**Background**

Councils, contractors and fruit growers mow road banks, dams and orchard rows where nobody can safely walk behind a machine. They need a remote control tracked lawn mower. They run it all season and pay for their own repairs, so worn parts should be trade items that one mechanic can change. It should sell in the middle of the market.

**Goals**

- Cut a 540 mm swath.
- Adjust the cutting height from the handset, at least from 30 to 110 mm, with the cut staying level.
- Climb, descend and cross banks of 35°.
- Travel at 3.5 km/h or more, and turn on the spot.
- Work a six-hour day with no charging from the mains.
- On a stop command, a press of a button on the machine or loss of radio, hold still on the bank and bring the blade to rest within 5 s.
- Survive hitting a hidden stump without damage to the power unit.

**Constraints**

- At most 1,200 mm wide and 1,200 mm long, for trailers and gates, and 600 mm high, for low branches.
- At most 170 kg, so that two people can recover it with a hand winch.
- Mean ground pressure on the level below 10 kPa, to spare wet turf.
- Blade tip speed below the 96.5 m/s allowed for mowers.
- On-board supply of 24 V, to suit the crews' jump leads and chargers.
- Electrics protected to IP54 against rain, dust and wet clippings.
- 600 machines a year.
- The maker has a general metal shop for cutting, forming, machining, welding and finishing. Its suppliers cast, forge, mould and press, and sell engines, drives and electronics.

The designer's answer:

**What the bank asks for**

I size the loads for 150 kg, which leaves a margin below the limit. On a 35° climb the slope takes 1,472 N × sin 35° = 844 N, and rolling resistance at a tenth of the normal load adds 121 N. Each track must therefore pull about 480 N. Turning on the spot at a grip of 1.0, with 744 mm of track on the ground, takes 1,472 × 0.744 / 4 = 274 N m, or 326 N per track at 840 mm spacing.

**Where the energy comes from**

Cutting takes about 2 kW. Six hours on batteries would need 12 kWh, some 80 kg of cells at 150 Wh/kg. An engine, alternator and two small batteries weigh about 29 kg, so the all-battery machine would be about 50 kg heavier and break the mass limit. Belts or hydraulics from the engine to the tracks would need remotely controlled clutches or valves, and lines to a moving deck.

I choose a 224 cc vertical-shaft petrol engine that turns the blade directly. By belt it drives a 28 V, 1,200 W alternator, which charges two 12 V, 20 Ah batteries in series. Each track has its own electric motor, so steering is only a difference in speed.

**Fitting a 540 mm cut between tracks**

The deck is 570 mm wide. Hangers, cranks and the side frames bring the width to 704 mm, and 125 mm tracks bring it to 965 mm. A swept bumper reaches past the tracks on both sides and sets the overall width of 1,090 mm.

A drive sprocket at ground level is the simplest track layout. But the gearmotor reaches 120 mm inboard of the side frame, to 228 mm from the centre, where the deck needs 285 mm. So the sprocket axis goes up to 299 mm and the motor sits above the deck. The cost is a wrap of only 80°, about two of the ten teeth in mesh. If the track jumps teeth at peak pull in tests, a roller must add wrap.

The batteries and electrics sit at the rear, opposite the engine's overhang. I estimate the centre of mass 103 mm behind the blade axis and 254 mm up. Backward tipping then starts at atan(291 / 254) = 49°, forward at atan(453 / 254) = 61° and sideways at atan(420 / 254) = 59°.

**Track drives and running gear**

Each gearmotor gives 800 W at 3,000 rpm through 25:1, which after 15% of losses is 54 N m rated, with 110 N m at peak. At the cords' radius of 95.5 mm, the 35° climb needs 46 N m. A turn adds 31 N m, and the 77 N m total stays within the peak. At 120 rpm and 600 mm of track per turn the mower does 4.3 km/h.

Three 150 mm wheels per side run on sealed 6204 bearings. They are moulded in glass-filled PBT, which hardly swells in wet grass, but how far its 0.15 mm press fit on the bearings creeps loose is still to be worked out; 3,600 wheels a year pay for a mould. In hard reverse the front idler carries about twice the track pull, 2.3 kN plus tension, shared by two bearings. Its yoke slides 20 mm forward to tighten and 35 mm back to release the track, set by an M12 screw and two nuts.

**A frame that stays square**

At 600 a year, dies for stamped or cast side frames would be hard to repay. I use 4 mm S235, laser-cut, folded and welded. Each side frame is one sheet: a web, a rail and a nose folded inward, and feet folded outward onto the track beam.

On a 35° side slope the uphill track puts 347 N × 68 mm + 243 N × 147 mm = 59 N m of roll into its feet. A gusset stiffens the front foot, and a 30 x 30 box tube along the feet takes the moment back to a folded knee on the rear cross tube. A 162 mm high rib carries the pull at the gearmotor down to the beam.

**Lifting the deck level**

A deck hinged at its rear edge, 440 mm behind the blade, would tilt by 10° over 80 mm of travel. The front and rear of the cut would then differ by almost 100 mm. Four cranks with 130 mm arms, joined by tie rods, carry the deck in parallel instead.

The deck with its engine weighs about 45 kg, which is 57 N m at level arms. The actuators push at 77 to 79 mm from the pivot near the top of the travel, so they need about 735 N together. Each gives 1,000 N, and its lead screw holds without current. A 20 mm tube joins the front cranks so that both sides move alike. The pivots are oiled bronze bushes on zinc-plated steel sleeves.

**Blade, stumps and belt**

The blade is a hardened 55 x 4 mm bar. At 3,100 rpm its tip, 270 mm out, runs at 88 m/s. Two M5 bolts of class 4.6 drive it and shear at 2 × 14.2 mm² × 240 N/mm² × 32 mm = 218 N m. The blade then slips on its centre bolt. Driven directly, the blade would coast for some seconds once the fuel is shut off. So the engine has a spring-applied flywheel brake, and a 24 V solenoid beside the block holds it off, where a walk-behind mower has a handle. The engine mount is a folded 3 mm box that also guards the belt. The belt is tensioned from above, and its pulleys are reached from below, behind a bolted cover, once the blade and its hub are off.

**Electrics and leads**

A folded steel housing holds the batteries, motor drivers and control board. Its foam seal is squeezed from 6 to 4.3 mm, and two fans sit behind filters. The stop button opens the supply of all relay coils, the fuel valve and the flywheel brake's solenoid. The drive contactor drops, the spring brakes close on the tracks and the flywheel, and the engine stops; loss of radio does the same. Leads leave through glands, and those to the deck hang in loops that allow its 104 mm of travel.

**Putting it together and keeping it running**

The welded frame is coated first. Yokes, wheels and gearmotors go in, then the lift linkage. The deck, complete with engine, belt and blade, comes up from below and is pinned at four hangers. Sprockets, actuators and tracks follow, then the housing, top plate and bumper.

Engine, tracks, gearmotors, actuators, bearings, belt and batteries are bought. A track comes off with its idler drawn back, and a wheel then comes out once its through bolt is drawn.

**Check against the brief**

- Swath: met, 540 mm.
- Cutting height: met, 25 to 129 mm against 30 to 110, level by the parallel cranks.
- 35° banks: torque met at 46 of 54 N m. Grip, and the engine's lubrication at that tilt, are to be tested. The engine's maker must also approve 35° in every direction, or a pressure-lubricated engine must replace it. Long descents with full batteries are missed until a brake resistor takes their energy.
- Speed and turning: met on calculation, 4.3 km/h against 3.5, and 77 N m against a 110 N m peak.
- Six-hour day: to be tested. The alternator gives 43 A while both drives take 80 A at rated torque, so long climbs draw on the batteries. The day's mean current has to be worked out and kept below 43 A. The alternator's 2.2 kW and the blade's 2 kW take all of the engine's 13 N m × 325 rad/s = 4.2 kW, so a stronger engine is needed if thick grass slows this one too far in tests.
- Stopping: to be tested. The brakes must hold 40 N m at each sprocket. The blade has no clutch, the price of direct drive, so the flywheel brake has to stop engine and blade together. It closes on a stop command, a press of the button or loss of radio, and the blade's run-down is to be timed against the 5 s.
- Stump: to be tested. The friction of the clamped blade adds to the shear bolts' 218 N m; the crankshaft's limit must be asked of the engine's maker.
- Size: met at 1,090 mm wide, 1,073 mm long with the tracks fully tightened, and 547 mm high with the deck fully raised, within 1,200, 1,200 and 600 mm.
- Mass: estimated at 130 kg, with up to 150 kg possible; under 170 kg either way, to be weighed.
- Ground pressure: met, 1,472 N / 0.186 m² = 7.9 kPa, below 10.
- Tip speed: met at 3,100 rpm, 88 of 96.5 m/s. The governor must keep the unloaded engine below 3,400 rpm, which is to be tested.
- 24 V: met, two 12 V batteries in series.
- IP54: to be tested. Suppliers must state the ratings of the gearmotors, actuators and alternator, outside the housing.
- Volume: the processes suit 600 a year.
- Trade parts and repair: partly missed. Tracks, bearings, belt and batteries are trade items, but the blade, sprockets and wheels are our own spares. Before release all three must give way to trade items: a blade that keeps the 540 mm cut, with the shear torque and tip speed worked out anew, ten-tooth sprockets of the track's 60 mm pitch, and 150 mm wheels that fit the track. The mould for our own wheels is then not to be ordered.
- Middle-market price: not costed; parts and labour must be priced before release.

Two more weak spots remain. Long descents brake into the batteries with no resistor, so a full battery has little room for that energy. Before release a guarded brake resistor for 844 N × 1.2 m/s = 1,013 W must be added to take it, outside the housing so that its heat stays away from the batteries. Still to be worked out are a place clear of dry clippings and fuel, the voltage above the alternator's 28 V at which it switches in, and its leads. On a 45° side slope I estimate a frame stress of 184 MPa against a yield of 235, to be confirmed by test. The model still has our own blade, sprockets and wheels, and lacks the brake resistor.

design.py (build123d, millimetres) builds the pieces and their assembly, and ends with product, the parts list, where each made piece names the folder of its shop programs. Part 1 of 3:

FILE: design.py
"""Radio-controlled tracked slope mower: 540 mm cut, petrol engine, 24 V track drives.

The front is -y, the machine's left is +x, and the blade's axis is the z axis.
"""

import math
from contextlib import contextmanager
from functools import cache

from build123d import *


# ---------------------------------------------------------------- sizes
PLATE, SHEET, SKIN, CRANK_T = 4, 3, 2, 8  # thicknesses; every bend has an inner radius of one thickness
EDGE_BREAK = 0.3  # brushed onto the cut edges of open sheets that are too long for the tumbler
CLEAR = {3: 3.4, 4: 4.5, 5: 5.5, 6: 6.6, 8: 9, 10: 11, 12: 13}  # clearance holes
WELD_NUT = {5: (10, 4, 7), 6: (11, 5, 8), 8: (14, 6.5, 10.5)}  # DIN 929: flats, height, and the hole that takes the collar

# Tracks and wheels
TRACK_X, TRACK_W, LINKS = 420, 125, 36
CARCASS, TREAD, GUIDE_H = 14, 14, 22  # the cords lie in the middle of the carcass
BAND_W, BAND_H = 20, 4  # a rib between the tread blocks covers the pockets for the sprocket's teeth
WHEEL_D, WHEEL_W, WHEEL_WALL, WHEEL_RIBS, WHEEL_SEAT_D = 150, 36, 4, 10, 46.85
AXLE_Z = WHEEL_D / 2 + CARCASS + TREAD
FRONT_IDLER_Y, REAR_IDLER_Y = -350, 394  # from the middle roller; the rear one stands under the batteries
SPROCKET_Y, SPROCKET_Z, SPROCKET_TEETH, SPROCKET_T = 270, 299, 10, 10
SPROCKET_ROOT_D, SPROCKET_TIP_D = 177, 208
BEARING_BORE, BEARING_D, BEARING_W, INNER_RING_D = 20, 47, 14, 28.6  # ball bearing 6204-2RS
SPACER_D, SPACER_BORE, SPACER_L, SPACER_SEAT_D = 27, 12.3, 14, 20.01  # pressed into the bearing, k5
WHEEL_HUB_W, WHEEL_PLAY = 42, 1  # a wheel with its spacers enters freely, and its bolt draws the walls onto them
BEAM_IN = WHEEL_HUB_W + 2 * SPACER_L + WHEEL_PLAY
BEAM_W = BEAM_IN + 2 * PLATE
BEAM_UP, BEAM_DOWN, BEAM_TOP_Y, WHEEL_SLOT = 40, 28, (-345, 409), 42  # from the axles
AXLE_D, AXLE_HOLE, TIGHTEN, SLACKEN = 12, 12.5, 20, 35  # the front axle's slot takes up 1.8% of the track's length
YOKE_W, BAR_W, BAR_T = BEAM_IN - 0.6, 40, 12
YOKE_REACH, BULKHEAD_Y, TENSION_SCREW_L, SPANNER_WINDOW = 92, -190, 120, (18, 44)
YOKE_SPACER_L = (YOKE_W - WHEEL_HUB_W - WHEEL_PLAY) / 2 - PLATE

# Hubs and keys
SHAFT_D, KEY_W, KEY_H, KEYWAY = 25, 8, 7, 15.8  # DIN 6885 keyway, from the axis
HUB_D, HUB_FLANGE_D, HUB_FLANGE_T, HUB_PCD = 40, 80, 10, 64
SPROCKET_HUB_L, SPROCKET_FLANGE_AT, BLADE_HUB_L = 46, 25, 75
HUB_WASHER_D, HUB_WASHER_T = 38, 6
SHEAR_BOLT, SHEAR_BOLT_L = 5, 12  # two of class 4.6 shear at 220 N m, and the blade slips on its centre bolt
MOTOR_OFFSET, MOTOR_D = 51, 110
MOTOR_PCD, MOTOR_SPIGOT_D, MOTOR_OUTLET = 80, 52, (36, 118)  # the leads' grommet: above the motor's axis, and from the mounting face

# Frame
FRAME_X, RAIL_W, RAIL_Z = 352, 30, 325
WEB_X = FRAME_X - PLATE
FRONT_Y, NOSE_Z, RAIL_END_Y = -440, 172, 185
FOOT_Y, FOOT_X, GUSSET_Y, GUSSET_H = (90, 250), 440, -170, 56  # tabs that lie on the beam
RIB_Y, RIB_H = 222, 162  # carries the track's pull from the gearmotor down to the beam
SIDE_TUBE, SIDE_TUBE_Z = 30, AXLE_Z + BEAM_UP + PLATE  # lies on the feet, and takes the track's roll moment to the knee
NARROW_FOOT_X, CAP_H = 395, 48
KNEE_W, KNEE_L = 52, 64  # from the web, and along it; the knee braces the side tube's end against the rear tube
FRONT_TUBE, FRONT_TUBE_AT = (30, 80), (-413, 248)
REAR_TUBE, REAR_TUBE_AT = (60, 30), (435, 281)
KNEE_Y = REAR_TUBE_AT[0] - REAR_TUBE[0] / 2 - PLATE
SIDE_TUBE_L = KNEE_Y - GUSSET_Y - PLATE / 2
TUBE_WALL, TUBE_R = 2, 4
BUMPER_W, BUMPER_H, BUMPER_Z = 20, 50, 267
BUMPER_HALF, BUMPER_WING, BUMPER_SWEEP, BUMPER_R = 416, 106, 38, 60
BUMPER_BOLT_X, BUMPER_BOLT_PITCH = 336, 27
CRUSH_D, CRUSH_L, CRUSH_HOLE = 14, BUMPER_W - TUBE_WALL, 14.5  # sleeves round the bumper's bolts
RAIL_HOLE_Y = -408
POST_X, POST_Y, POST_TAB = 292, 108, 26

# Lift; angles run from +y toward +z
PIVOT_Y, PIVOT_Z, PIVOT_SPAN, CRANK_X = -316, 275, 370, 300
ARM, ARM_ANGLE = 130, 4
LEVER, LEVER_ANGLE, CROSS_TUBE_AT, CROSS_TUBE_D = 80, 102, 34, 20
TIE, TIE_ANGLE = 130, 276
LIFT_DOWN, LIFT_UP = -44, 5
BUSH_BORE, BUSH_D, BUSH_FLANGE_D, BUSH_FLANGE_T = 18, 22, 28, 2  # ISO 4379 flanged bush
JOURNAL_D, SLEEVE_BORE, END_PLAY = 17.92, 12.2, 0.4
JOURNAL_L = CRANK_T + BUSH_FLANGE_T + 2 * END_PLAY
PIVOT_SHOULDER, HANGER_SHOULDER = CRANK_X + CRANK_T + BUSH_FLANGE_T + END_PLAY, CRANK_X - BUSH_FLANGE_T - END_PLAY
PIVOT_SLEEVE_D, PIVOT_SLEEVE_L = 32, WEB_X - PIVOT_SHOULDER
PIN_SPACER_D, PIN_SPACER_BORE, PIN_SPACER_L = 16, 10.2, 15
PIN_COLLAR_D, PIN_COLLAR_L, PIN_D, PIN_END = 22, 14, 9.96, 35  # the actuator's pin on the lever
PIN_STUB_D, PIN_STUB_L, PIN_TAP, TOMMY_D = 12, 26, 11, 6
ROD_END_W, ROD_END_REACH, TIE_ROD_L = 14, 43, 320
ACTUATOR_X, ACTUATOR_Y, ACTUATOR_Z, ACTUATOR_ROD_D = 332.5, -35, 360, 20
LUG_GAP, LUG_SHOULDER, LUG_THREAD = 11.5, 20, 11  # the nut seats on the screw's shoulder, clear of the lugs

# Deck
DECK_Z, DECK_X, DECK_FRONT, DECK_REAR, DECK_DEPTH, DECK_LIP = 185, 285, -421, 442, 77, 42
BAFFLE_R, BAFFLE_ANGLE = 279, 156
MOUTH_ANGLE, MOUTH_RIB, MOUTH_R = 120, 20, 10  # grass enters through the front baffle and leaves through the rear one
HANGER_W, HANGER_LAP = 40, 46
HANGER_SLEEVE_L = HANGER_SHOULDER - DECK_X - CRANK_T
FLAP_W, FLAP_T, FLAP_BOLT_PITCH, FLAP_BOLT_DROP = 562, 4, 110, 27
FRONT_FLAP_DROP, REAR_FLAP_DROP = 46, 70
MOUNT_H, MOUNT_X, MOUNT_FOOT, MOUNT_FRONT, MOUNT_REAR = 43, 128, 40, -130, 325
MOUNT_VENT, MOUNT_VENTS_Y = (44, 8), (30, 90, 150, 210)  # cool the belt, and let a rod try its tension
MOUNT_BOLTS = [(x, y) for x in (-154, 154) for y in (-90, 100, 290)]
HATCH_BOLTS = [(x, y) for x in (-115, 115) for y in (-100, 65, 230)]  # of the belt cover
ENGINE_Z, ENGINE_PCD = DECK_Z + MOUNT_H, 203  # three holes, the usual mower engine flange
SHAFT_SHOULDER, CRANKSHAFT_L = 9, 80  # below the flange
ALTERNATOR_Y, ALTERNATOR_EARS, ALTERNATOR_SWING = 239, 82, 16  # 22 mm each way, to fit the belt and to tension it
ALTERNATOR_SHAFT_D, ALTERNATOR_KEY, ALTERNATOR_KEYWAY, EAR_T = 17, 5, 10.8, 20
PULLEY_W, ENGINE_PULLEY_D, ALTERNATOR_PULLEY_D = 22, 118, 86
BELT_W, BELT_H, GROOVE_DEPTH, GROOVE_ANGLE = 12.7, 10, 14, 34  # ISO 4183 section SPA
BLADE_HALF, BLADE_W, BLADE_T, BLADE_EDGE, BLADE_BEVEL = 268, 55, 4, 120, 30
EDGE_AHEAD, EDGE_RAMP, RAMP_R = 8, 30, 40  # the edge stands ahead of the bar, so that its bevel runs out without a step
WING_L, WING_FILLET, WING_H, WING_ANGLE, WING_R, TIP_RAKE = 72, 10, 20, 30, 8, 6  # behind the full width of the bar
BLADE_Z = ENGINE_Z - SHAFT_SHOULDER - PULLEY_W - BLADE_HUB_L - BLADE_T

# Housing and top plate
BOX_X, BOX_FRONT, BOX_REAR, BOX_Z, TOP_Z = 258, 350, 570, 296, 482
RIDGE_Y, PANEL_SLOPE, LID_LIP, BOX_LEDGE = 415, 30, 30, 28
LID_SCREWS, LID_PAD = {"right": (-238, 158), "left": (238, 158)}, 30  # across, and down the slope; they draw the lid onto its seal
SEAL_W, SEAL_T, SEAL_GAP = 8, 6, 4.3  # foam tape, squeezed by 28% when the lid lies on the housing's ends
FLOOR_Z = BOX_Z + SKIN
EAVES_Z = TOP_Z - SKIN - (BOX_REAR - RIDGE_Y) * math.tan(math.radians(PANEL_SLOPE))
COVER_X, COVER_FRONT, COVER_REAR, COVER_R = 324, 103, 346, 75
BAY_X, BAY_Y = 156, 192
HINGE_X, HINGE_Y, HINGE_Z, HINGE_W, HINGE_HOLE_X, HINGE_HOLE_Y, LEAF_T = 238, 348, 488.5, 28, 7, 18, 5
PLATE_SLOT, PLATE_SLOT_AT, P_CLIP_AT = (26, 6), (60, 233), (-189, 283)
P_CLIP_REACH = 11  # the clip under that screw carries the engine's lead
THROTTLE_AT, THROTTLE_HOLES, THROTTLE_PIVOT = (278, 288), 22, 18
CHOKE_AT, CHOKE_OUT, CHOKE_STOP, CHOKE_CABLE, CHOKE_SWING = (-298, 276), 148, 62, 84, 12
CHOKE_LUG_Y, CHOKE_LUG_DROP = 205, 6.6  # the Bowden cable's abutment
DISC_SPRING, DISC_PACK = (6.2, 12.5), 2.3  # three in series, 3.0 when free; they press with 660 N
FAN_AT, FAN_SIZE, FAN_T, FAN_PITCH, FILTER_T = (445, 388), 80, 25, 71.5, 6
GASKET, GASKET_GROOVE = (70.5, 77.5, 2), 1.4  # bore, outside and thickness of the filter's foam ring
GLAND_X, GLAND_Z, GLAND_D = 214, (330, 385, 426, 463), (20, 25, 20, 12)  # actuator, motor and twin glands on both sides, and one small one
MAIN_LEAD_D, DRIVE_LEAD_D, LEAD_D, THIN_LEAD_D, CLIP_Z = 9, 7.5, 6, 5, 350  # 25, 16, 10 and 6 mm2
MOTOR_LEADS = [(u, v) for u in (-3, 3) for v in (-3, 3)]  # three phases, and one lead for the brake and the Hall sensors
TWIN_LEADS = [(0, -3.5), (0, 3.5)]
PANEL_HOLE = 22.5  # IEC 60947-5-1 control devices
STOP_AT, KEY_AT, METER_AT = (-146, 112), (-200, 132), (40, 120)  # across, and down the slope
ANTENNA_AT = (-205, 396)
BATTERY, BATTERY_AT, BATTERY_POST = (181, 77, 167), (90.5, 400.5), (76, -26, 160)
PAD_L, FRONT_PAD_T, STRAP_PAD_T, STRAP_GAP = 60, 15, 5, 3.5  # foam takes up the batteries' tolerance
STRAP_Y, STRAP_W, STRAP_STUD_X = 416, 20, 200
BOX_STUD, STUD_L, STUD_FLANGE, STUD_HOLE = (218, 420), 16, (7.5, 1), 8  # ISO 13918 weld studs on the rear tube locate the housing
PANEL_Y, PANEL_X, PANEL_TOP, PANEL_STUD = 439, 180, 428, (84, 450)
BOARD, BOARD_T, BOARD_Z, BOARD_HOLES, STANDOFF_L = (150, 96), 1.6, 372, (70, 43), 10
RECEIVER_AT, FUSE_AT, MODULE_HOLES = (-130, 385), (130, 386), 32
FUSE_STUDS = [(u, v) for v in (33, 11, -11, -33) for u in (14, -14)]  # 100 A, 60 A and 10 A fuses and the return bar, from the top
DRIVER, DRIVER_AT, DRIVER_HOLES = (150, 90, 48), (170, 517), (66, 32)
CONTACTOR_AT, SOLENOID_AT, RELAY_HOLES = (-60, 515), (60, 515), 29
ISOLATOR_Z, ISOLATOR_HOLES = 331, 32
SOCKETS = {"supply": (-56, 34), "left actuator": (-42, 34), "right actuator": (-25, 34), "coils": (-6, 34), "panel": (10, 34), "engine": (30, 34),
           "meter": (64, 18), "right fan": (64, 6), "left fan": (64, -6), "receiver": (22, -35), "drivers": (40, -35)}  # on the control board; each job has its own kind
POWER_SOCKETS, SOCKET_PEG = ("supply", "left actuator", "right actuator", "engine"), (-1.5, 3.4)  # JST VH, shrouded; the others are JST XH

X, Y, Z = Vector(1, 0, 0), Vector(0, 1, 0), Vector(0, 0, 1)
SIDES = {"left": 1, "right": -1}
BOTH = (1, -1)
CUT = Mode.SUBTRACT


# ---------------------------------------------------------------- sketches and features
def polar(radius, angle, centre=(0, 0)):
    return centre[0] + radius * math.cos(math.radians(angle)), centre[1] + radius * math.sin(math.radians(angle))


def ring(diameter, count, first=0, centre=(0, 0)):
    return [polar(diameter / 2, first + 360 * k / count, centre) for k in range(count)]


def corners(u, v, centre=(0, 0)):
    return [(centre[0] + a * u, centre[1] + b * v) for a in BOTH for b in BOTH]


def rectangle(u0, u1, v0, v1, radius=0):
    return [(u0, v0, radius), (u1, v0, radius), (u1, v1, radius), (u0, v1, radius)]


def mirrored(half):
    return half + [(-u, v, radius) for u, v, radius in half[::-1]]


def across(axis, at):
    """The sketch plane square to an axis: its coordinates are the other two, in the order x, y, z."""
    return Plane.YZ.offset(at) if axis == X else Plane.XZ.offset(-at) if axis == Y else Plane.XY.offset(at)


def outline(plane, points):
    """A polygon through (u, v), or (u, v, radius) where the corner is rounded."""
    with BuildSketch(plane) as sketch:
        Polygon(*[p[:2] for p in points], align=None)
        for u, v, radius in (p for p in points if len(p) > 2 and p[2]):
            fillet(sketch.vertices().sort_by_distance((u, v, 0))[0], radius)
    return sketch.sketch


def folded(line, thickness, radius=None):
    """The section of a sheet that is folded at each corner of its middle line."""
    radius, points = radius or thickness, [Vector(*p) for p in line]
    ways = [(b - a).normalized() for a, b in zip(points, points[1:])]
    faces = {1: [], -1: []}
    for point, before, after in zip(points, [ways[0], *ways], [*ways, ways[-1]]):
        turn, mitre = before.cross(after).Z, Z.cross(before + after) / (1 + before.dot(after))
        for side, face in faces.items():
            corner = point + mitre * (side * thickness / 2)
            face.append((corner.X, corner.Y, 0 if abs(turn) < 1e-9 else radius + thickness * (turn * side < 0)))
    return faces[-1] + faces[1][::-1]


def tangents(wheels):
    """For a band round wheels (u, v, radius), anticlockwise: the angles at which it meets and leaves each."""
    leaves = [math.degrees(math.atan2(b[1] - a[1], b[0] - a[0]) - math.acos((a[2] - b[2]) / math.dist(a[:2], b[:2])))
              for a, b in zip(wheels, [*wheels[1:], wheels[0]])]
    return [(meets, meets + (leaves_at - meets) % 360) for meets, leaves_at in zip([leaves[-1], *leaves], leaves)]


def wrap(plane, wheels, grow=0):
    """The area inside such a band."""
    arcs = [[polar(w[2] + grow, a, w) for a in (start, (start + end) / 2, end)] for w, (start, end) in zip(wheels, tangents(wheels))]
    with BuildSketch(plane) as sketch:
        with BuildLine():
            for arc, following in zip(arcs, [*arcs[1:], arcs[0]]):
                ThreePointArc(*arc)
                Line(arc[2], following[0])
        make_face()
    return sketch.sketch


def prism(axis, start, end, points, mode=Mode.ADD):
    extrude(outline(across(axis, start), points), end - start, dir=axis, mode=mode)


def rounds(axis, start, end, diameter, spots=((0, 0),), mode=Mode.ADD):
    with BuildSketch(across(axis, start)) as sketch:
        with Locations(*spots):
            Circle(diameter / 2)
    extrude(sketch.sketch, end - start, dir=axis, mode=mode)


def holes(axis, start, end, diameter, spots=((0, 0),)):
    rounds(axis, start, end, diameter, spots, CUT)


def rod(start, end, diameter):
    way = Vector(end) - Vector(start)
    with Locations(Plane(start, z_dir=way)):
        Cylinder(diameter / 2, way.length, align=(Align.CENTER, Align.CENTER, Align.MIN))


def turned(profile, centre=(0, 0), mode=Mode.ADD):
    """Revolves (radius, z) about an upright axis."""
    revolve(outline(Plane((*centre, 0), X, -Y), profile), Axis((*centre, 0), Z), mode=mode)


def cushion(x0, x1, y0, y1, z0, z1, radius):
    """A box with all its edges rounded."""
    with BuildPart() as box:
        prism(Z, z0, z1, rectangle(x0, x1, y0, y1))
        fillet(box.edges(), radius)
    add(box.part)


def break_edges(sheet, thickness):
    """Breaks the cut edges on both sides of a flat or folded sheet, but for those of its round holes."""
    beside = {}
    for face in sheet.faces():
        for edge in face.edges():
            beside.setdefault(edge, []).append(face)
    smooth = {edge for edge, faces in beside.items() if faces[0].normal_at(edge @ 0.5).dot(faces[-1].normal_at(edge @ 0.5)) > 0.999}
    flats = {face for face in sheet.faces() if 2 * face.area / sum(edge.length for edge in face.edges()) > 1.2 * thickness}
    sides = flats | {face for edge in smooth if flats & set(beside[edge]) for face in beside[edge]}
    chamfer([edge for edge, faces in beside.items() if sides & set(faces) and edge not in smooth and not edge.is_closed], EDGE_BREAK)


def arc_slot(plane, centre, radius, middle, swing, width):
    with BuildSketch(plane) as sketch:
        with BuildLine(mode=Mode.PRIVATE) as line:
            CenterArc(centre, radius, middle - swing, 2 * swing)
        SlotArc(line.line.edge(), width)
    return sketch.sketch


def keyway(start, end, width, depth):
    prism(Z, start, end, rectangle(0, depth, -width / 2, width / 2), CUT)


def key_shape(radius, middle, width, length):
    """A round-ended key's outline, on the +x side of an upright shaft."""
    with BuildSketch(across(X, radius)) as sketch:
        with Locations((0, middle)):
            SlotOverall(length, width, rotation=90)
    return sketch.sketch


def on(point, z=Z, x=None):
    """The place of a copy: its origin, and where its z and x point."""
    z = Vector(z)
    return Plane(Vector(point), x or (Y if abs(z.X) > 0.9 else X), z).location


def on_panel(x, down):
    """A place on the outside of the lid's slope."""
    ridge = RIDGE_Y + SKIN * math.tan(math.radians(PANEL_SLOPE / 2))
    return Pos(x, *polar(down, -PANEL_SLOPE, (ridge, TOP_Z))) * Rot(-PANEL_SLOPE, 0, 0)


# ---------------------------------------------------------------- places worked out from the sizes
PIVOTS = [(PIVOT_Y, PIVOT_Z), (PIVOT_Y + PIVOT_SPAN, PIVOT_Z)]
HANGER_PINS = [polar(ARM, ARM_ANGLE, p) for p in PIVOTS]
TIE_PINS = [polar(TIE, TIE_ANGLE, p) for p in PIVOTS]
LEVER_PIN = polar(LEVER, LEVER_ANGLE, PIVOTS[0])
TIE_X = CRANK_X + CRANK_T + PIN_SPACER_L + ROD_END_W / 2
BUMPER_BOLTS_Z = [BUMPER_Z + s * BUMPER_BOLT_PITCH / 2 for s in BOTH]
MOTOR_BOLTS = ring(MOTOR_PCD, 4, 45, (SPROCKET_Y, SPROCKET_Z))
ENGINE_BOLTS = ring(ENGINE_PCD, 3, 270)
FLAP_BOLTS = [(k - 1.5) * FLAP_BOLT_PITCH for k in range(4)]
BOX_STUDS = [(s * x, y) for x, y in (BOX_STUD, PANEL_STUD) for s in BOTH]
STRAP_STUDS = [(s * STRAP_STUD_X, STRAP_Y) for s in BOTH]
HINGE_HOLES = [s * HINGE_X + k * HINGE_HOLE_X for s in BOTH for k in BOTH]
POST_SCREW = (POST_X + RAIL_W / 2, POST_Y + POST_TAB - 8)
GLANDS = [[(s * GLAND_X, z) for s in sides] for z, sides in zip(GLAND_Z, (BOTH, BOTH, BOTH, (-1,)))]
BOARD_SCREWS = [(k * BOARD_HOLES[0], s * BOARD_HOLES[1]) for k in (-1, 0, 1) for s in BOTH]
STANDOFFS = [(x, BOARD_Z + z) for x, z in BOARD_SCREWS] + [(x + s * MODULE_HOLES, z) for x, z in (RECEIVER_AT, FUSE_AT) for s in BOTH]
DRIVER_SCREWS = [p for s in BOTH for p in corners(*DRIVER_HOLES, (s * DRIVER_AT[0], DRIVER_AT[1]))]
RELAY_SCREWS = [(x, y + s * RELAY_HOLES) for x, y in (CONTACTOR_AT, SOLENOID_AT) for s in BOTH]
THROTTLE_SCREWS = [(THROTTLE_AT[0], THROTTLE_AT[1] + s * THROTTLE_HOLES) for s in BOTH]
CHOKE_STOP_AT = (CHOKE_AT[0] + CHOKE_STOP, CHOKE_AT[1])
CORD_WHEELS = [(SPROCKET_Y, SPROCKET_Z, (SPROCKET_ROOT_D + CARCASS) / 2), *((y, AXLE_Z, (WHEEL_D + CARCASS) / 2) for y in (FRONT_IDLER_Y, REAR_IDLER_Y))]
SLOPE_OUT = Vector(0, *polar(1, 90 - PANEL_SLOPE))
SPROCKET_PHASE = tangents(CORD_WHEELS)[0][0]
GROOVE_SLOPE = math.tan(math.radians(GROOVE_ANGLE / 2))


def actuator_length(lift=0):
    return math.dist(polar(LEVER, LEVER_ANGLE + lift, PIVOTS[0]), (ACTUATOR_Y, ACTUATOR_Z))


def along_track(link):
    """The plane on the track's cords at that link: x across, y along, z outward. Link 0 meets the sprocket."""
    angles, runs = tangents(CORD_WHEELS), []
    for wheel, following, (start, end) in zip(CORD_WHEELS, [*CORD_WHEELS[1:], CORD_WHEELS[0]], angles):
        straight = math.dist(polar(wheel[2], end, wheel), polar(following[2], end, following))
        runs.append((wheel, start, math.radians(end - start) * wheel[2], straight))
    way = link % LINKS / LINKS * sum(arc + straight for *_, arc, straight in runs)
    for wheel, start, arc, straight in runs:
        if way <= arc + straight:
            angle = start + math.degrees(min(way, arc) / wheel[2])
            point = polar(max(way - arc, 0), angle + 90, polar(wheel[2], angle, wheel))
            return Plane((0, *point), X, (0, *polar(1, angle)))
        way -= arc + straight


# ---------------------------------------------------------------- frame
@cache
def make_side_frame(side=1, brushed=True):
    """A web with the rail and the nose folded inward and two feet folded outward."""
    bend, middle, relief = 2 * PLATE, FRAME_X - PLATE / 2, PLATE + 2
    top, front, bottom = RAIL_Z - bend, FRONT_Y + bend, AXLE_Z + BEAM_UP + bend
    tail_y, tail_z = REAR_TUBE_AT[0] + REAR_TUBE[0] / 2 + 8, REAR_TUBE_AT[1]
    near, far, end, edge = *FOOT_Y, BEAM_TOP_Y[1], FRAME_X - RAIL_W
    with BuildPart() as frame:
        prism(X, WEB_X, FRAME_X, [
            (front, NOSE_Z), (-far - 50, NOSE_Z, 30), (-far, bottom + relief), (-far, bottom), (-near, bottom), (-near, bottom + relief, 2),
            (near, bottom + relief, 2), (near, bottom), (end, bottom), (end, bottom + relief, 2), (end + 16, bottom + relief, 12),
            (tail_y, tail_z - 35, 12), (tail_y, tail_z + 23, 8), (SPROCKET_Y, top - relief), (RAIL_END_Y, top - relief, 2), (RAIL_END_Y, top), (front, top)])
        rounds(X, WEB_X, FRAME_X, MOTOR_PCD + 28, [(SPROCKET_Y, SPROCKET_Z)])
        holes(X, WEB_X, FRAME_X, 2 * SHEET, [(front, top)])  # corner relief
        prism(Y, front + SHEET, RAIL_END_Y, folded([(middle, top - 5), (middle, RAIL_Z - PLATE / 2), (edge, RAIL_Z - PLATE / 2)], PLATE))
        prism(Z, NOSE_Z, top - SHEET, folded([(middle, front + 5), (middle, FRONT_Y + PLATE / 2), (edge, FRONT_Y + PLATE / 2)], PLATE))
        prism(Z, RAIL_Z - PLATE, RAIL_Z, rectangle(edge, FRAME_X - bend - 2, FRONT_Y, front + SHEET))  # rail and nose close the corner
        prism(Y, FRONT_Y, FRONT_Y + PLATE, rectangle(edge, FRAME_X - bend - 2, top - SHEET, RAIL_Z - PLATE - 0.5))
        prism(Y, FRONT_Y, FRONT_Y + PLATE, [(edge, NOSE_Z), (edge + 12, NOSE_Z), (edge, NOSE_Z + 22)], CUT)
        foot = folded([(middle, bottom + 5), (middle, bottom - bend + PLATE / 2), (FOOT_X, bottom - bend + PLATE / 2)], PLATE)
        prism(Y, near, end, foot)
        prism(Y, -far, -near, foot)
        prism(Z, bottom - bend, bottom, [(FOOT_X, far), (FOOT_X, end), (NARROW_FOOT_X, end), (NARROW_FOOT_X, far + 40, 20)], CUT)  # passes the rear idler
        holes(X, WEB_X, FRAME_X, MOTOR_SPIGOT_D + 0.4, [(SPROCKET_Y, SPROCKET_Z)])
        holes(X, WEB_X, FRAME_X, CLEAR[8], MOTOR_BOLTS)
        holes(X, WEB_X, FRAME_X, 12.4, PIVOTS)
        holes(X, WEB_X, FRAME_X, 28, HANGER_PINS)  # a socket reaches the hanger bolts here
        holes(X, WEB_X, FRAME_X, 8, [FRONT_TUBE_AT, REAR_TUBE_AT])  # the cross tubes' vents
        holes(Y, FRONT_Y, FRONT_Y + PLATE, WELD_NUT[8][2], [(BUMPER_BOLT_X, z) for z in BUMPER_BOLTS_Z])
        holes(Z, RAIL_Z - PLATE, RAIL_Z, CLEAR[6], [(ACTUATOR_X, RAIL_HOLE_Y)])
        if brushed:
            break_edges(frame, PLATE)
        if side < 0:
            mirror(about=Plane.YZ, mode=Mode.REPLACE)
    return frame.part


def box_section(width, height, wall=0):
    return rectangle(wall - width / 2, width / 2 - wall, wall - height / 2, height / 2 - wall, TUBE_R - wall)


def make_front_tube():
    with BuildPart() as tube:
        prism(X, -WEB_X, WEB_X, box_section(*FRONT_TUBE))
        prism(X, -WEB_X, WEB_X, box_section(*FRONT_TUBE, TUBE_WALL), CUT)
    return tube.part


def make_rear_tube():
    with BuildPart() as tube:
        prism(X, -WEB_X, WEB_X, box_section(*REAR_TUBE))
        prism(X, -WEB_X, WEB_X, box_section(*REAR_TUBE, TUBE_WALL), CUT)
    return tube.part


def make_side_tube():
    with BuildPart() as tube:
        prism(X, -SIDE_TUBE_L / 2, SIDE_TUBE_L / 2, box_section(SIDE_TUBE, SIDE_TUBE))
        prism(X, -SIDE_TUBE_L / 2, SIDE_TUBE_L / 2, box_section(SIDE_TUBE, SIDE_TUBE, TUBE_WALL), CUT)
    return tube.part


def make_tube_cap():
    """Closes the side tube, and stands opposite the knee; its cut corner drains the tube."""
    reach = SIDE_TUBE + 2
    with BuildPart() as cap:
        prism(Z, 0, PLATE, [(6, 0), (reach, 0), (reach, reach, 4), (6, CAP_H, 2), (0, CAP_H), (0, 6)])
    return cap.part


def make_knee():
    """A channel that closes with the inside of the web to a box, and laps the rear tube's front. It keeps the frame square in a turn."""
    height = REAR_TUBE_AT[1] + REAR_TUBE[1] / 2 - TUBE_R - SIDE_TUBE_Z - PLATE
    back, leg = KNEE_W - PLATE / 2, (KNEE_L - PLATE) / 2
    with BuildPart() as knee:
        prism(Z, 0, height, folded([(0, -leg), (back, -leg), (back, leg), (0, leg)], PLATE))
    return knee.part


def make_track_beam(brushed=True):
    """A channel, open downward, about the middle roller's axle. Its nose ends with the slackened idler's rim."""
    half, wall_top = BEAM_W / 2, BEAM_UP - 2 * PLATE
    nose, tail = FRONT_IDLER_Y + SLACKEN - WHEEL_D / 2, REAR_IDLER_Y + BEAM_DOWN
    with BuildPart() as beam:
        x, z = half - PLATE / 2, BEAM_UP - PLATE / 2
        prism(Y, *BEAM_TOP_Y, folded([(-x, 0), (-x, z), (x, z), (x, 0)], PLATE))
        with BuildSketch(across(X, half), across(X, PLATE - half)):
            with Locations(((nose + tail) / 2, 0)):
                SlotOverall(tail - nose, 2 * BEAM_DOWN)
        extrude(amount=-PLATE)
        with BuildSketch(across(Z, wall_top)):  # the wheels stand through the top
            with Locations(*[(0, y) for y in (FRONT_IDLER_Y, FRONT_IDLER_Y + SLACKEN, 0, REAR_IDLER_Y)]):
                RectangleRounded(WHEEL_SLOT, WHEEL_D, 8)
        extrude(amount=2 * PLATE, mode=CUT)
        with BuildSketch(Plane.YZ):
            with Locations((0, 0), (REAR_IDLER_Y, 0)):
                Circle(AXLE_HOLE / 2)
            with Locations((FRONT_IDLER_Y + (SLACKEN - TIGHTEN) / 2, 0)):
                SlotOverall(SLACKEN + TIGHTEN + AXLE_D, AXLE_HOLE)
            with Locations((BULKHEAD_Y + BAR_T / 2, 0)), GridLocations(BAR_T + SPANNER_WINDOW[0] + 4, 0, 2, 1):  # a spanner reaches each nut
                RectangleRounded(*SPANNER_WINDOW, 3)
        extrude(amount=half, both=True, mode=CUT)
        if brushed:
            break_edges(beam, PLATE)
    return beam.part


def make_gusset():
    reach = FOOT_X - FRAME_X - 8
    with BuildPart() as gusset:
        prism(Z, 0, PLATE, [(6, 0), (reach, 0), (reach, 6, 2), (6, GUSSET_H, 2), (0, GUSSET_H), (0, 6)])
    return gusset.part


def make_motor_rib():
    reach, notch = FOOT_X - FRAME_X - 8, SIDE_TUBE + 0.5  # it rides on the side tube
    with BuildPart() as rib:
        prism(Z, 0, PLATE, [(notch, 0), (reach, 0), (reach, 6, 2), (56, 48, 30), (28, RIB_H, 6), (0, RIB_H), (0, SIDE_TUBE), (notch, SIDE_TUBE, TUBE_R - 1)])
    return rib.part


def make_bulkhead():
    with BuildPart() as bar:
        prism(Z, 0, BAR_T, rectangle(-BEAM_IN / 2, BEAM_IN / 2, -BAR_W / 2, BAR_W / 2))
        holes(Z, 0, BAR_T, CLEAR[12])
    return bar.part


def make_actuator_lug():
    drop = ACTUATOR_Z - RAIL_Z
    with BuildPart() as lug:
        prism(Z, 0, PLATE, [(-18, -drop), (18, -drop), (11, 12, 10), (-11, 12, 10)])
        holes(Z, 0, PLATE, 8.3)
    return lug.part


@cache
def make_cover_post(side=1):
    """Stands on the rail; the top plate is screwed to its tab."""
    top, y = TOP_Z - SHEET, POST_Y + SHEET / 2
    inner, outer, edge = POST_X, POST_X + RAIL_W, FRAME_X - 2 * PLATE - 2
    with BuildPart() as post:
        prism(Y, POST_Y, POST_Y + SHEET, [(inner, RAIL_Z + 10), (outer - 6, RAIL_Z + 10, 2), (outer - 6, RAIL_Z + 2 * SHEET), (edge, RAIL_Z + 2 * SHEET),
                                          (edge, RAIL_Z + 18, 6), (outer, RAIL_Z + 44, 12), (outer, top - 2 * SHEET), (inner, top - 2 * SHEET)])
        prism(X, inner, outer, folded([(y, top - 10), (y, top - SHEET / 2), (POST_Y + POST_TAB, top - SHEET / 2)], SHEET))
        prism(X, outer - 6, edge, folded([(y, RAIL_Z + 10), (y, RAIL_Z + SHEET / 2), (POST_Y + POST_TAB, RAIL_Z + SHEET / 2)], SHEET))
        holes(Z, top - SHEET, top, CLEAR[5], [POST_SCREW])
        if side < 0:
            mirror(about=Plane.YZ, mode=Mode.REPLACE)
    return post.part


def bumper_line():
    """The middle line's corner and tip, on the +x side."""
    run = BUMPER_R * math.tan(math.radians(BUMPER_SWEEP / 2))
    corner = (BUMPER_HALF + run, 0)
    return corner, polar(BUMPER_WING + run, BUMPER_SWEEP, corner)


def make_bumper():
    corner, tip = bumper_line()
    end = Plane((-tip[0], tip[1], 0), (*polar(1, 90 - BUMPER_SWEEP), 0), (*polar(1, -BUMPER_SWEEP), 0))
    with BuildPart() as bumper:
        with BuildLine() as path:
            FilletPolyline((-tip[0], tip[1]), (-corner[0], 0), corner, tip, radius=BUMPER_R)
        with BuildSketch(end):
            RectangleRounded(BUMPER_W, BUMPER_H, TUBE_R)
            RectangleRounded(BUMPER_W - 2 * TUBE_WALL, BUMPER_H - 2 * TUBE_WALL, TUBE_R - TUBE_WALL, mode=CUT)
        sweep(path=path.line)
        spots = [(s * BUMPER_BOLT_X, z - BUMPER_Z) for s in BOTH for z in BUMPER_BOLTS_Z]
        holes(Y, -BUMPER_W, 0, CLEAR[8], spots)
        holes(Y, 0, BUMPER_W, CRUSH_HOLE, spots)
    return bumper.part


def make_crush_sleeve():
    return make_spacer(CRUSH_D, CLEAR[8], CRUSH_L)


def make_tube_plug():
    with BuildPart() as plug:
        prism(Z, 0, 3, box_section(BUMPER_W, BUMPER_H))
        prism(Z, -12, 0, box_section(BUMPER_W, BUMPER_H, TUBE_WALL - 0.04))
        prism(Z, -12, 0, rectangle(-6, 6, -21, 21, 1), CUT)
    return plug.part


# ---------------------------------------------------------------- running gear
def make_track():
    block = [(-8, -24), (8, -24), (8, -4), (17, -2), (17, 10), (8, 12), (8, 24), (-8, 24), (-8, 12), (-17, 10), (-17, -2), (-8, -4)]
    with BuildPart() as tread:  # a cross-shaped block
        loft([outline(across(Z, 0), [(v * 1.06, u * 1.35) for u, v in block]), outline(across(Z, CARCASS / 2 + TREAD + 1), [(v, u * 0.85) for u, v in block])])
    with BuildPart() as guide:
        loft([outline(across(Z, 0), rectangle(-7, 7, -13, 13)), outline(across(Z, -CARCASS / 2 - GUIDE_H), rectangle(-4, 4, -5, 5))])
    with BuildPart() as track:
        extrude(wrap(Plane.YZ, CORD_WHEELS, CARCASS / 2), TRACK_W / 2, both=True)
        extrude(wrap(Plane.YZ, CORD_WHEELS, CARCASS / 2 + BAND_H), BAND_W / 2, both=True)
        extrude(wrap(Plane.YZ, CORD_WHEELS, -CARCASS / 2), TRACK_W / 2, both=True, mode=CUT)
        with Locations(*[along_track(k + 0.5 + 0.2 * s).location * Pos(s * (TRACK_W / 2 - 26), 0, 0) * Rot(0, 0, 90 + 90 * s) for k in range(LINKS) for s in BOTH]):
            add(tread.part)
        extrude(wrap(Plane.YZ, CORD_WHEELS, CARCASS / 2 + TREAD), TRACK_W, both=True, mode=Mode.INTERSECT)  # the blocks bend round the wheels
        with Locations(*[along_track(k + 0.5).location * Pos(s * (WHEEL_W / 2 + 9), 0, 0) for k in range(LINKS) for s in BOTH]):
            add(guide.part)
        with Locations(*[along_track(k) for k in range(LINKS)]):  # the sprocket's teeth enter between the steel cores
            Box(SPROCKET_T + 6, 30, CARCASS + BAND_H, mode=CUT)
    return track.part


def make_wheel(bored=True):
    """Moulded with draft and parted in its middle; the bearing seats are bored afterwards, down to a ring of lands."""
    rim, seat, wall = WHEEL_D / 2, WHEEL_SEAT_D / 2, WHEEL_WALL
    hub, tread, shoulder, core = WHEEL_HUB_W / 2, WHEEL_W / 2, WHEEL_HUB_W / 2 - BEARING_W, WHEEL_SEAT_D / 2 - 0.4
    with BuildPart() as wheel:
        turned([(core, 0), (rim, 0), (rim - 0.2, tread, 1.5), (rim - wall + 0.3, tread), (rim - wall, wall / 2, 1), (seat + wall, wall / 2, 1),
                (seat + wall - 0.3, hub), (core + 0.2, hub)])
        with BuildPart(mode=Mode.PRIVATE) as rib:
            prism(X, seat + 2, rim - 2, [(-1.4, 0), (1.4, 0), (1.1, tread - 3), (-1.1, tread - 3)])
        with BuildPart(mode=Mode.PRIVATE) as land:
            loft([outline(Plane.XY, rectangle(seat - 3, seat + 1, -1.6, 1.6)), outline(across(Z, shoulder), rectangle(seat - 2.8, seat + 1, -1.4, 1.4))])
        with PolarLocations(0, WHEEL_RIBS):
            add(rib.part)
        with PolarLocations(0, WHEEL_RIBS, 180 / WHEEL_RIBS):
            add(land.part)
        if bored:
            turned([(0, shoulder), (seat, shoulder), (seat, hub - 0.6), (seat + 0.6, hub), (0, hub)], mode=CUT)
        mirror(about=Plane.XY)
    return wheel.part


def make_spacer(outside, bore, length):
    with BuildPart() as spacer:
        rounds(Z, 0, length, outside)
        holes(Z, 0, length, bore)
    return spacer.part


def top_hat_profile(length):
    """The outside, from the tip, which meets its fellow in the wheel's middle; the bearing sits against z = 0."""
    seat, flange, tip = SPACER_SEAT_D / 2, SPACER_D / 2, -WHEEL_HUB_W / 2
    return [(seat - 1, tip), (seat - 0.5, tip + 0.5), (seat - 0.5, -BEARING_W - 2), (seat, -BEARING_W), (seat, 0), (flange, 0), (flange, length - 1), (flange - 1, length)]


def make_top_hat(length):
    bore, tip = SPACER_BORE / 2, -WHEEL_HUB_W / 2
    with BuildPart() as spacer:
        turned([*top_hat_profile(length), (bore + 1, length), (bore, length - 1), (bore, tip + 1), (bore + 1, tip)])
    return spacer.part


def make_wheel_spacer():
    return make_top_hat(SPACER_L)


def make_yoke_spacer():
    return make_top_hat(YOKE_SPACER_L)


def make_yoke_arm():
    with BuildPart() as arm:
        prism(Z, 0, PLATE, [(-BAR_W / 2, -BAR_W / 2, 16), (YOKE_REACH + BAR_T + 6, -BAR_W / 2, 2), (YOKE_REACH + BAR_T + 6, BAR_W / 2, 2), (-BAR_W / 2, BAR_W / 2, 16)])
        holes(Z, 0, PLATE, AXLE_HOLE)
    return arm.part


def make_yoke_block():
    with BuildPart() as block:
        prism(Z, 0, BAR_T, rectangle(PLATE - YOKE_W / 2, YOKE_W / 2 - PLATE, -BAR_W / 2, BAR_W / 2))
        holes(Z, 0, BAR_T, 12)
    return block.part


def make_sprocket():
    root, tip = SPROCKET_ROOT_D / 2, SPROCKET_TIP_D / 2
    with BuildPart() as sprocket:
        with BuildSketch():
            Circle(root)
            with PolarLocations(0, SPROCKET_TEETH):
                add(outline(Plane.XY, [(root - 8, -15), (tip, -6.5, 5), (tip, 6.5, 5), (root - 8, 15)]))
            with PolarLocations(root - 28, SPROCKET_TEETH // 2):
                SlotOverall(50, 26, rotation=90, mode=CUT)
        extrude(amount=SPROCKET_T)
        holes(Z, 0, SPROCKET_T, HUB_D + 0.4)
        holes(Z, 0, SPROCKET_T, CLEAR[8], ring(HUB_PCD, 4, 45))
    return sprocket.part


def hub_profile(length, flange_at):
    """The outside, from the end at z = 0."""
    body, flange, over = HUB_D / 2, HUB_FLANGE_D / 2, flange_at + HUB_FLANGE_T
    start = [(body - 0.5, 0), (body, 0.5), (body, flange_at)] if flange_at else []
    return [*start, (flange - 0.5, flange_at), (flange, flange_at + 0.5), (flange, over - 0.5), (flange - 0.5, over), (body, over), (body, length - 0.5), (body - 0.5, length)]


def bore_profile(diameter, length):
    return [(diameter / 2 + 0.5, length), (diameter / 2, length - 0.5), (diameter / 2, 0.5), (diameter / 2 + 0.5, 0)]


def make_hub(length, flange_at, thread, bolts):
    with BuildPart() as hub:
        turned(hub_profile(length, flange_at) + bore_profile(SHAFT_D, length))
        keyway(0, length, KEY_W, KEYWAY)
        holes(Z, flange_at, flange_at + HUB_FLANGE_T, thread, bolts)
    return hub.part


SPROCKET_BOLTS, BLADE_BOLTS = ring(HUB_PCD, 4, 45), ring(HUB_PCD, 2)
HUB_SEAT = TRACK_X - SPROCKET_T / 2 - HUB_FLANGE_T - SPROCKET_FLANGE_AT - WEB_X  # the output's shoulder, from the gearmotor's face
OUTPUT_L = HUB_SEAT + SPROCKET_HUB_L - 1


def make_sprocket_hub():
    return make_hub(SPROCKET_HUB_L, SPROCKET_FLANGE_AT, 8, SPROCKET_BOLTS)


def make_hub_washer():
    return make_spacer(HUB_WASHER_D, CLEAR[10], HUB_WASHER_T)


def make_gearmotor():
    """About its output, which points to +z from the mounting face; the motor lies above it, toward +y."""
    motor = (0, MOTOR_OFFSET)
    with BuildPart() as case:
        rounds(Z, -12, 0, MOTOR_PCD + 24)
        extrude(wrap(across(Z, -50), [(0, 0, 54), (*motor, MOTOR_D / 2 + 1)]), 38)
        turned([(0, -50), (MOTOR_D / 2, -50), (MOTOR_D / 2, -102), (52, -102), (52, -104), (MOTOR_D / 2, -104), (MOTOR_D / 2, -116, 5), (22, -116), (20, -120), (0, -120)], motor)
        rounds(Z, -119, -116, 8, ring(84, 6, 0, motor))
        rounds(Z, -MOTOR_OUTLET[1], -116, 20, [(0, MOTOR_OFFSET + MOTOR_OUTLET[0])])
        turned([(0, 0), (MOTOR_SPIGOT_D / 2, 0), (MOTOR_SPIGOT_D / 2, 8), (23, HUB_SEAT - 2), (0, HUB_SEAT - 2)])
        holes(Z, -40, HUB_SEAT, 30.1)
        holes(Z, -20, 0, 8, ring(MOTOR_PCD, 4, 45))
    return case.part


def make_shaft(journal, start, shoulder, end, diameter, key, screw):
    """The keyed output of a bought unit, along z. key: width, depth, length, middle; screw: thread and depth."""
    with BuildPart() as shaft:
        way = math.copysign(1, end - start)
        radius = diameter / 2 - 0.01
        turned([(0, start), (journal / 2, start), (journal / 2, shoulder), (radius, shoulder), (radius, end - way / 2), (radius - 0.5, end), (0, end)])
        extrude(key_shape(diameter / 2 - key[1], key[3], key[0], key[2]), key[0], mode=CUT)
        holes(Z, end, end - way * screw[1], screw[0])
    return shaft.part


OUTPUT_KEY = (KEY_W, 4, 36, HUB_SEAT + 22)
CRANK_KEY = (KEY_W, 4, 63, -44)
ROTOR_KEY = (ALTERNATOR_KEY, 3, 16, -SHAFT_SHOULDER - 10.5)
ROTOR_END = -SHAFT_SHOULDER - PULLEY_W + 1


def make_key(width, height, length):
    with BuildPart() as key:
        extrude(key_shape(0, 0, width, length), height)
    return key.part


# ---------------------------------------------------------------- lift
def make_crank(front):
    """A bell crank about its pivot: x to the rear, y up."""
    arms = [(ARM, ARM_ANGLE, 19), (TIE, TIE_ANGLE, 14)] + [(LEVER, LEVER_ANGLE, 14)] * front
    with BuildPart() as crank:
        with BuildSketch() as plate:
            for length, angle, radius in arms:
                add(wrap(Plane.XY, [(0, 0, 22), (*polar(length, angle), radius)]))
            fillet([v for v in plate.vertices() if 23 < math.hypot(v.X, v.Y) < 45], 10)
        extrude(amount=CRANK_T)
        holes(Z, 0, CRANK_T, BUSH_D, [(0, 0), polar(ARM, ARM_ANGLE)])
        holes(Z, 0, CRANK_T, 10.4, [polar(TIE, TIE_ANGLE)])
        if front:
            holes(Z, 0, CRANK_T, PIN_STUB_D + 0.4, [polar(LEVER, LEVER_ANGLE)])
            holes(Z, 0, CRANK_T, CROSS_TUBE_D + 0.4, [polar(CROSS_TUBE_AT, LEVER_ANGLE)])
    return crank.part


def make_front_crank():
    return make_crank(True)


def make_rear_crank():
    return make_crank(False)


def make_cross_tube():
    with BuildPart() as tube:
        rounds(X, -CRANK_X - CRANK_T, CRANK_X + CRANK_T, CROSS_TUBE_D)
        holes(X, -CRANK_X - CRANK_T, CRANK_X + CRANK_T, CROSS_TUBE_D - 2 * TUBE_WALL)
    return tube.part


def sleeve_profile(diameter, length):
    """The outside, from the foot; the journal begins at z = 0."""
    return [(diameter / 2, -length), (diameter / 2, -0.5), (diameter / 2 - 0.5, 0), (JOURNAL_D / 2, 0), (JOURNAL_D / 2, JOURNAL_L - 0.5), (JOURNAL_D / 2 - 0.5, JOURNAL_L)]


def make_sleeve(diameter, length):
    with BuildPart() as sleeve:
        turned([(SLEEVE_BORE / 2, -length), *sleeve_profile(diameter, length), (SLEEVE_BORE / 2, JOURNAL_L)])
    return sleeve.part


def make_pivot_sleeve():
    return make_sleeve(PIVOT_SLEEVE_D, PIVOT_SLEEVE_L)


def make_hanger_sleeve():
    return make_sleeve(BUSH_FLANGE_D, HANGER_SLEEVE_L)


def make_pin_spacer():
    return make_spacer(PIN_SPACER_D, PIN_SPACER_BORE, PIN_SPACER_L)


def lever_pin_profile():
    """From the threaded stub that goes through the lever, over the collar, to the end of the journal."""
    stub, collar, journal = PIN_STUB_D / 2, PIN_COLLAR_D / 2, PIN_D / 2
    return [(stub - 1.2, -PIN_STUB_L), (stub, 1.2 - PIN_STUB_L), (stub, 0), (collar, 0), (collar, PIN_COLLAR_L - 0.5), (collar - 0.5, PIN_COLLAR_L),
            (journal, PIN_COLLAR_L), (journal, PIN_END - 0.5), (journal - 0.5, PIN_END)]


def make_lever_pin():
    with BuildPart() as pin:
        turned([(0, -PIN_STUB_L), *lever_pin_profile(), (0, PIN_END)])
        holes(X, -PIN_COLLAR_D, PIN_COLLAR_D, TOMMY_D, [(0, PIN_COLLAR_L / 2)])  # a bar holds it while its nut is tightened
        holes(Z, PIN_END - PIN_TAP, PIN_END, 6)
        holes(Z, PIN_END - PIN_TAP - 3, PIN_END, 5)
    return pin.part


def make_bush():
    with BuildPart() as bush:
        rounds(Z, 0, BUSH_FLANGE_T, BUSH_FLANGE_D)
        rounds(Z, BUSH_FLANGE_T, BUSH_FLANGE_T + CRANK_T, BUSH_D + 0.04)
        holes(Z, 0, BUSH_FLANGE_T + CRANK_T, BUSH_BORE)
    return bush.part


def make_rod_end():
    """The eye about z, the shank along +x."""
    with BuildPart() as eye:
        rounds(Z, -5.25, 5.25, 28)
        rounds(X, 12, ROD_END_REACH, 15)
        rounds(X, ROD_END_REACH - 7, ROD_END_REACH, 19)
        Sphere(9.55, mode=CUT)
        holes(X, ROD_END_REACH - 24, ROD_END_REACH, 10)
    return eye.part


def make_rod_end_ball():
    with BuildPart() as ball:
        Sphere(9.5)
        Box(20, 20, ROD_END_W, mode=Mode.INTERSECT)
        holes(Z, -ROD_END_W, ROD_END_W, 10.05)
    return ball.part


def make_actuator():
    """From the rear eye along +z; the motor lies beside the tube, toward +x."""
    motor = (50, 0)
    with BuildPart() as case:
        prism(X, 0.5 - LUG_GAP / 2, LUG_GAP / 2 - 0.5, [(-10, 21), (-10, -10, 9), (10, -10, 9), (10, 21)])
        holes(X, -LUG_GAP, LUG_GAP, 8.1)
        extrude(wrap(across(Z, 20), [(0, 0, 21), (*motor, 25)]), 30)
        fillet(case.edges().filter_by_position(Axis.Z, 19.9, 20.1).filter_by(lambda e: e.length > 35), 4)
        extrude(wrap(across(Z, 36), [(0, 0, 22), (*motor, 26)]), 1.5)  # the gear case's gasket and screws
        rounds(Z, 18, 20, 6, [(22, -13), (22, 13), (60, -11), (60, 11)])
        prism(Z, 50, 180, rectangle(-17, 17, -16, 16, 6))
        holes(Z, 50, 180, 4, corners(6, 16))
        prism(Z, 180, 192, rectangle(-18, 18, -17, 17, 6))
        turned([(0, 50), (23, 50), (23, 156, 4), (8, 156), (7, 161), (0, 161)], motor)
        holes(Z, 60, 192, ACTUATOR_ROD_D + 0.1)
    return case.part


def make_actuator_rod():
    """From its eye back along -z."""
    with BuildPart() as ram:
        turned([(0, -170), (ACTUATOR_ROD_D / 2, -170), (ACTUATOR_ROD_D / 2, 13, 2), (0, 13)])
        holes(X, -ACTUATOR_ROD_D, ACTUATOR_ROD_D, 10.1)
    return ram.part

# ---------------------------------------------------------------- deck
def make_deck_shell(brushed=True):
    """About the blade's axis, its top at z = 0."""
    bend, mid = 2 * SHEET, SHEET / 2
    x, front, rear = DECK_X - bend, DECK_FRONT + bend, DECK_REAR - bend
    with BuildPart() as deck:
        prism(Y, front + SHEET, rear - SHEET, folded([(mid - DECK_X, -DECK_DEPTH), (mid - DECK_X, -mid), (DECK_X - mid, -mid), (DECK_X - mid, -DECK_DEPTH)], SHEET))
        prism(X, -DECK_X, DECK_X, [(front, -DECK_LIP + 8), (-BAFFLE_R - 10, -DECK_DEPTH), (front, -DECK_DEPTH)], CUT)  # the skirts rise toward the front
        prism(X, SHEET - x, x - SHEET, folded([(DECK_FRONT + mid, -DECK_LIP), (DECK_FRONT + mid, -mid), (DECK_REAR - mid, -mid), (DECK_REAR - mid, -DECK_LIP)], SHEET))
        holes(Z, -SHEET, 0, 2 * SHEET, [(s * x, y) for s in BOTH for y in (front, rear)])  # corner reliefs
        prism(Z, -SHEET, 0, mirrored([(103, -114, 12), (103, 246, 8), (36, 266, 20)]), CUT)  # belt, pulleys and their bolts are reached from below
        holes(Z, -SHEET, 0, WELD_NUT[6][2], HATCH_BOLTS)
        holes(Z, -SHEET, 0, CLEAR[8], MOUNT_BOLTS)
        holes(Y, DECK_FRONT, DECK_REAR, CLEAR[6], [(x, -FLAP_BOLT_DROP) for x in FLAP_BOLTS])
        if brushed:
            break_edges(deck, SHEET)
    return deck.part


def make_belt_cover(brushed=True):
    with BuildPart() as cover:
        prism(Z, 0, SHEET, mirrored([(126, -126, 8), (126, 244, 6), (40, 273, 30)]))
        holes(Z, 0, SHEET, HUB_D + 6)
        holes(Z, 0, SHEET, CLEAR[6], HATCH_BOLTS)
        if brushed:
            break_edges(cover, SHEET)
    return cover.part


def make_baffle():
    with BuildPart() as baffle:
        revolve(outline(Plane.XZ, rectangle(BAFFLE_R, BAFFLE_R + SHEET, SHEET - DECK_DEPTH, 0)), Axis.Z, BAFFLE_ANGLE)
        start = Plane.XZ.rotated((0, 0, (BAFFLE_ANGLE - MOUTH_ANGLE) / 2))
        revolve(outline(start, rectangle(BAFFLE_R - SHEET, BAFFLE_R + 2 * SHEET, -DECK_DEPTH, -MOUTH_RIB)), Axis.Z, MOUTH_ANGLE, mode=CUT)
        fillet(baffle.edges().filter_by(GeomType.LINE).filter_by_position(Axis.Z, -MOUTH_RIB - 0.1, 0.1 - MOUTH_RIB), MOUTH_R)
        break_edges(baffle, SHEET)
    return baffle.part


def make_hanger():
    drop = HANGER_PINS[0][1] - DECK_Z + HANGER_LAP
    with BuildPart() as hanger:
        prism(Z, 0, CRANK_T, [(-HANGER_W / 2, -drop, 4), (HANGER_W / 2, -drop, 4), (HANGER_W / 2, 18, 16), (-HANGER_W / 2, 18, 16)])
        holes(Z, 0, CRANK_T, 12.4)
    return hanger.part


def make_flap(drop):
    """About its row of bolts."""
    with BuildPart() as flap:
        prism(Z, 0, FLAP_T, rectangle(-FLAP_W / 2, FLAP_W / 2, FLAP_BOLT_DROP - drop, FLAP_BOLT_DROP - 2 * SHEET, 2))
        holes(Z, 0, FLAP_T, CLEAR[6], [(x, 0) for x in FLAP_BOLTS])
    return flap.part


def make_front_flap():
    return make_flap(FRONT_FLAP_DROP)


def make_rear_flap():
    return make_flap(REAR_FLAP_DROP)


def make_flap_strip(brushed=True):
    with BuildPart() as strip:
        prism(Z, 0, SHEET, rectangle(4 - FLAP_W / 2, FLAP_W / 2 - 4, -12, 12, 3))
        holes(Z, 0, SHEET, CLEAR[6], [(x, 0) for x in FLAP_BOLTS])
        if brushed:
            break_edges(strip, SHEET)
    return strip.part


def make_engine_mount():
    """A box on two feet, which also guards the belt; its top at z = 0."""
    bend, mid = 2 * SHEET, SHEET / 2
    x, front, rear, foot = MOUNT_X - bend, MOUNT_FRONT + bend, MOUNT_REAR - bend, mid - MOUNT_H
    half = [(MOUNT_X - mid, -mid), (MOUNT_X - mid, foot), (MOUNT_X + MOUNT_FOOT, foot)]
    with BuildPart() as mount:
        prism(Y, front + SHEET, rear - SHEET, folded([(-u, v) for u, v in half[::-1]] + half, SHEET))
        prism(X, SHEET - x, x - SHEET, folded([(MOUNT_FRONT + mid, foot), (MOUNT_FRONT + mid, -mid), (MOUNT_REAR - mid, -mid), (MOUNT_REAR - mid, foot)], SHEET))
        holes(Z, -SHEET, 0, 2 * SHEET, [(s * x, y) for s in BOTH for y in (front, rear)])  # corner reliefs
        holes(Z, -SHEET, 0, 44)
        holes(Z, -SHEET, 0, CLEAR[8], ENGINE_BOLTS)
        pivot = (-ALTERNATOR_EARS, ALTERNATOR_Y)  # the alternator swings about it; square hole and slot keep the carriage bolts from turning
        with BuildSketch():
            with Locations(pivot):
                RectangleRounded(CLEAR[8], CLEAR[8], 1)
            for radius, width in ((ALTERNATOR_EARS, 26), (2 * ALTERNATOR_EARS, CLEAR[8])):
                add(arc_slot(Plane.XY, pivot, radius, 0, ALTERNATOR_SWING + 0.7, width))
        extrude(amount=-SHEET, mode=CUT)
        with BuildSketch(Plane.YZ):
            with Locations(*[(y, -MOUNT_H / 2) for y in MOUNT_VENTS_Y]):
                SlotOverall(*MOUNT_VENT)
        extrude(amount=MOUNT_X, both=True, mode=CUT)
        holes(Z, -MOUNT_H, SHEET - MOUNT_H, CLEAR[8], MOUNT_BOLTS)
    return mount.part


def pulley_profile(diameter):
    rim, middle, mouth = diameter / 2, PULLEY_W / 2, BELT_W / 2
    root = mouth - GROOVE_DEPTH * GROOVE_SLOPE
    return [(rim - 0.5, 0), (rim, 0.5), (rim, middle - mouth), (rim - GROOVE_DEPTH, middle - root),
            (rim - GROOVE_DEPTH, middle + root), (rim, middle + mouth), (rim, PULLEY_W - 0.5), (rim - 0.5, PULLEY_W)]


def make_pulley(diameter, bore, key, depth):
    with BuildPart() as pulley:
        turned(pulley_profile(diameter) + bore_profile(bore, PULLEY_W))
        keyway(0, PULLEY_W, key, depth)
    return pulley.part


def make_engine_pulley():
    return make_pulley(ENGINE_PULLEY_D, SHAFT_D, KEY_W, KEYWAY)


def make_alternator_pulley():
    return make_pulley(ALTERNATOR_PULLEY_D, ALTERNATOR_SHAFT_D, ALTERNATOR_KEY, ALTERNATOR_KEYWAY)


def make_belt():
    inner, rim = BELT_W / 2 - BELT_H * GROOVE_SLOPE, ENGINE_PULLEY_D / 2
    path = wrap(Plane.XY, [(0, 0, rim), (0, ALTERNATOR_Y, ALTERNATOR_PULLEY_D / 2)]).face().outer_wire()
    section = outline(Plane((0, 0, 0), -Y, -X), [(rim, -BELT_W / 2), (rim, BELT_W / 2), (rim - BELT_H, inner), (rim - BELT_H, -inner)])
    with BuildPart() as belt:
        sweep(section, path)
    return belt.part


def make_blade_hub():
    return make_hub(BLADE_HUB_L, 0, SHEAR_BOLT, BLADE_BOLTS)


def make_blade(ground=True):
    """Turns clockwise, seen from above: at +x the edge faces -y and the wing rises behind it."""
    half, middle, ramp, tip = BLADE_W / 2, BLADE_T / 2, BLADE_HALF - BLADE_EDGE - EDGE_RAMP, BLADE_HALF - TIP_RAKE
    edge, back, root = -half - EDGE_AHEAD, half + WING_FILLET + 1, tip - WING_L
    fold = (back + 4, middle)
    with BuildPart() as blade:
        prism(Z, 0, BLADE_T, [(0, -half), (ramp, -half, RAMP_R), (ramp + EDGE_RAMP, edge), (BLADE_HALF, edge), (tip, back),
                              (root, back), (root, half, WING_FILLET), (0, half)])
        prism(X, root, tip, folded([(back, middle), fold, polar(WING_H, WING_ANGLE, fold)], BLADE_T, WING_R))
        fillet(blade.edges().filter_by(lambda line: abs(line.length - BLADE_T) < 0.01).group_by(Axis.Z)[-1], 6)
        if ground:
            run = BLADE_T / math.tan(math.radians(BLADE_BEVEL))
            prism(X, ramp, BLADE_HALF, [(edge, 0), (edge + run, BLADE_T), (edge, BLADE_T)], CUT)
        add(blade.part, rotation=(0, 0, 180))
        holes(Z, 0, BLADE_T, 10.2)
        holes(Z, 0, BLADE_T, SHEAR_BOLT + 0.2, BLADE_BOLTS)
    return blade.part


SHROUD_Z, HEAD_Y, VALVE_COVER = 152, -245, (-14, 86, 12, 108)
FILTER_PLAN = [(150, -48, 38), (124, -196, 28), (162, -196, 28)]
STARTER_FEET, STARTER_FOOT_Z, EXHAUST_DIP = ring(208, 3, 270), 256, 35
BRAKE_SOLENOID, BRAKE_SOLENOID_D = (107, 10), 32  # the flywheel brake itself lies under the shroud
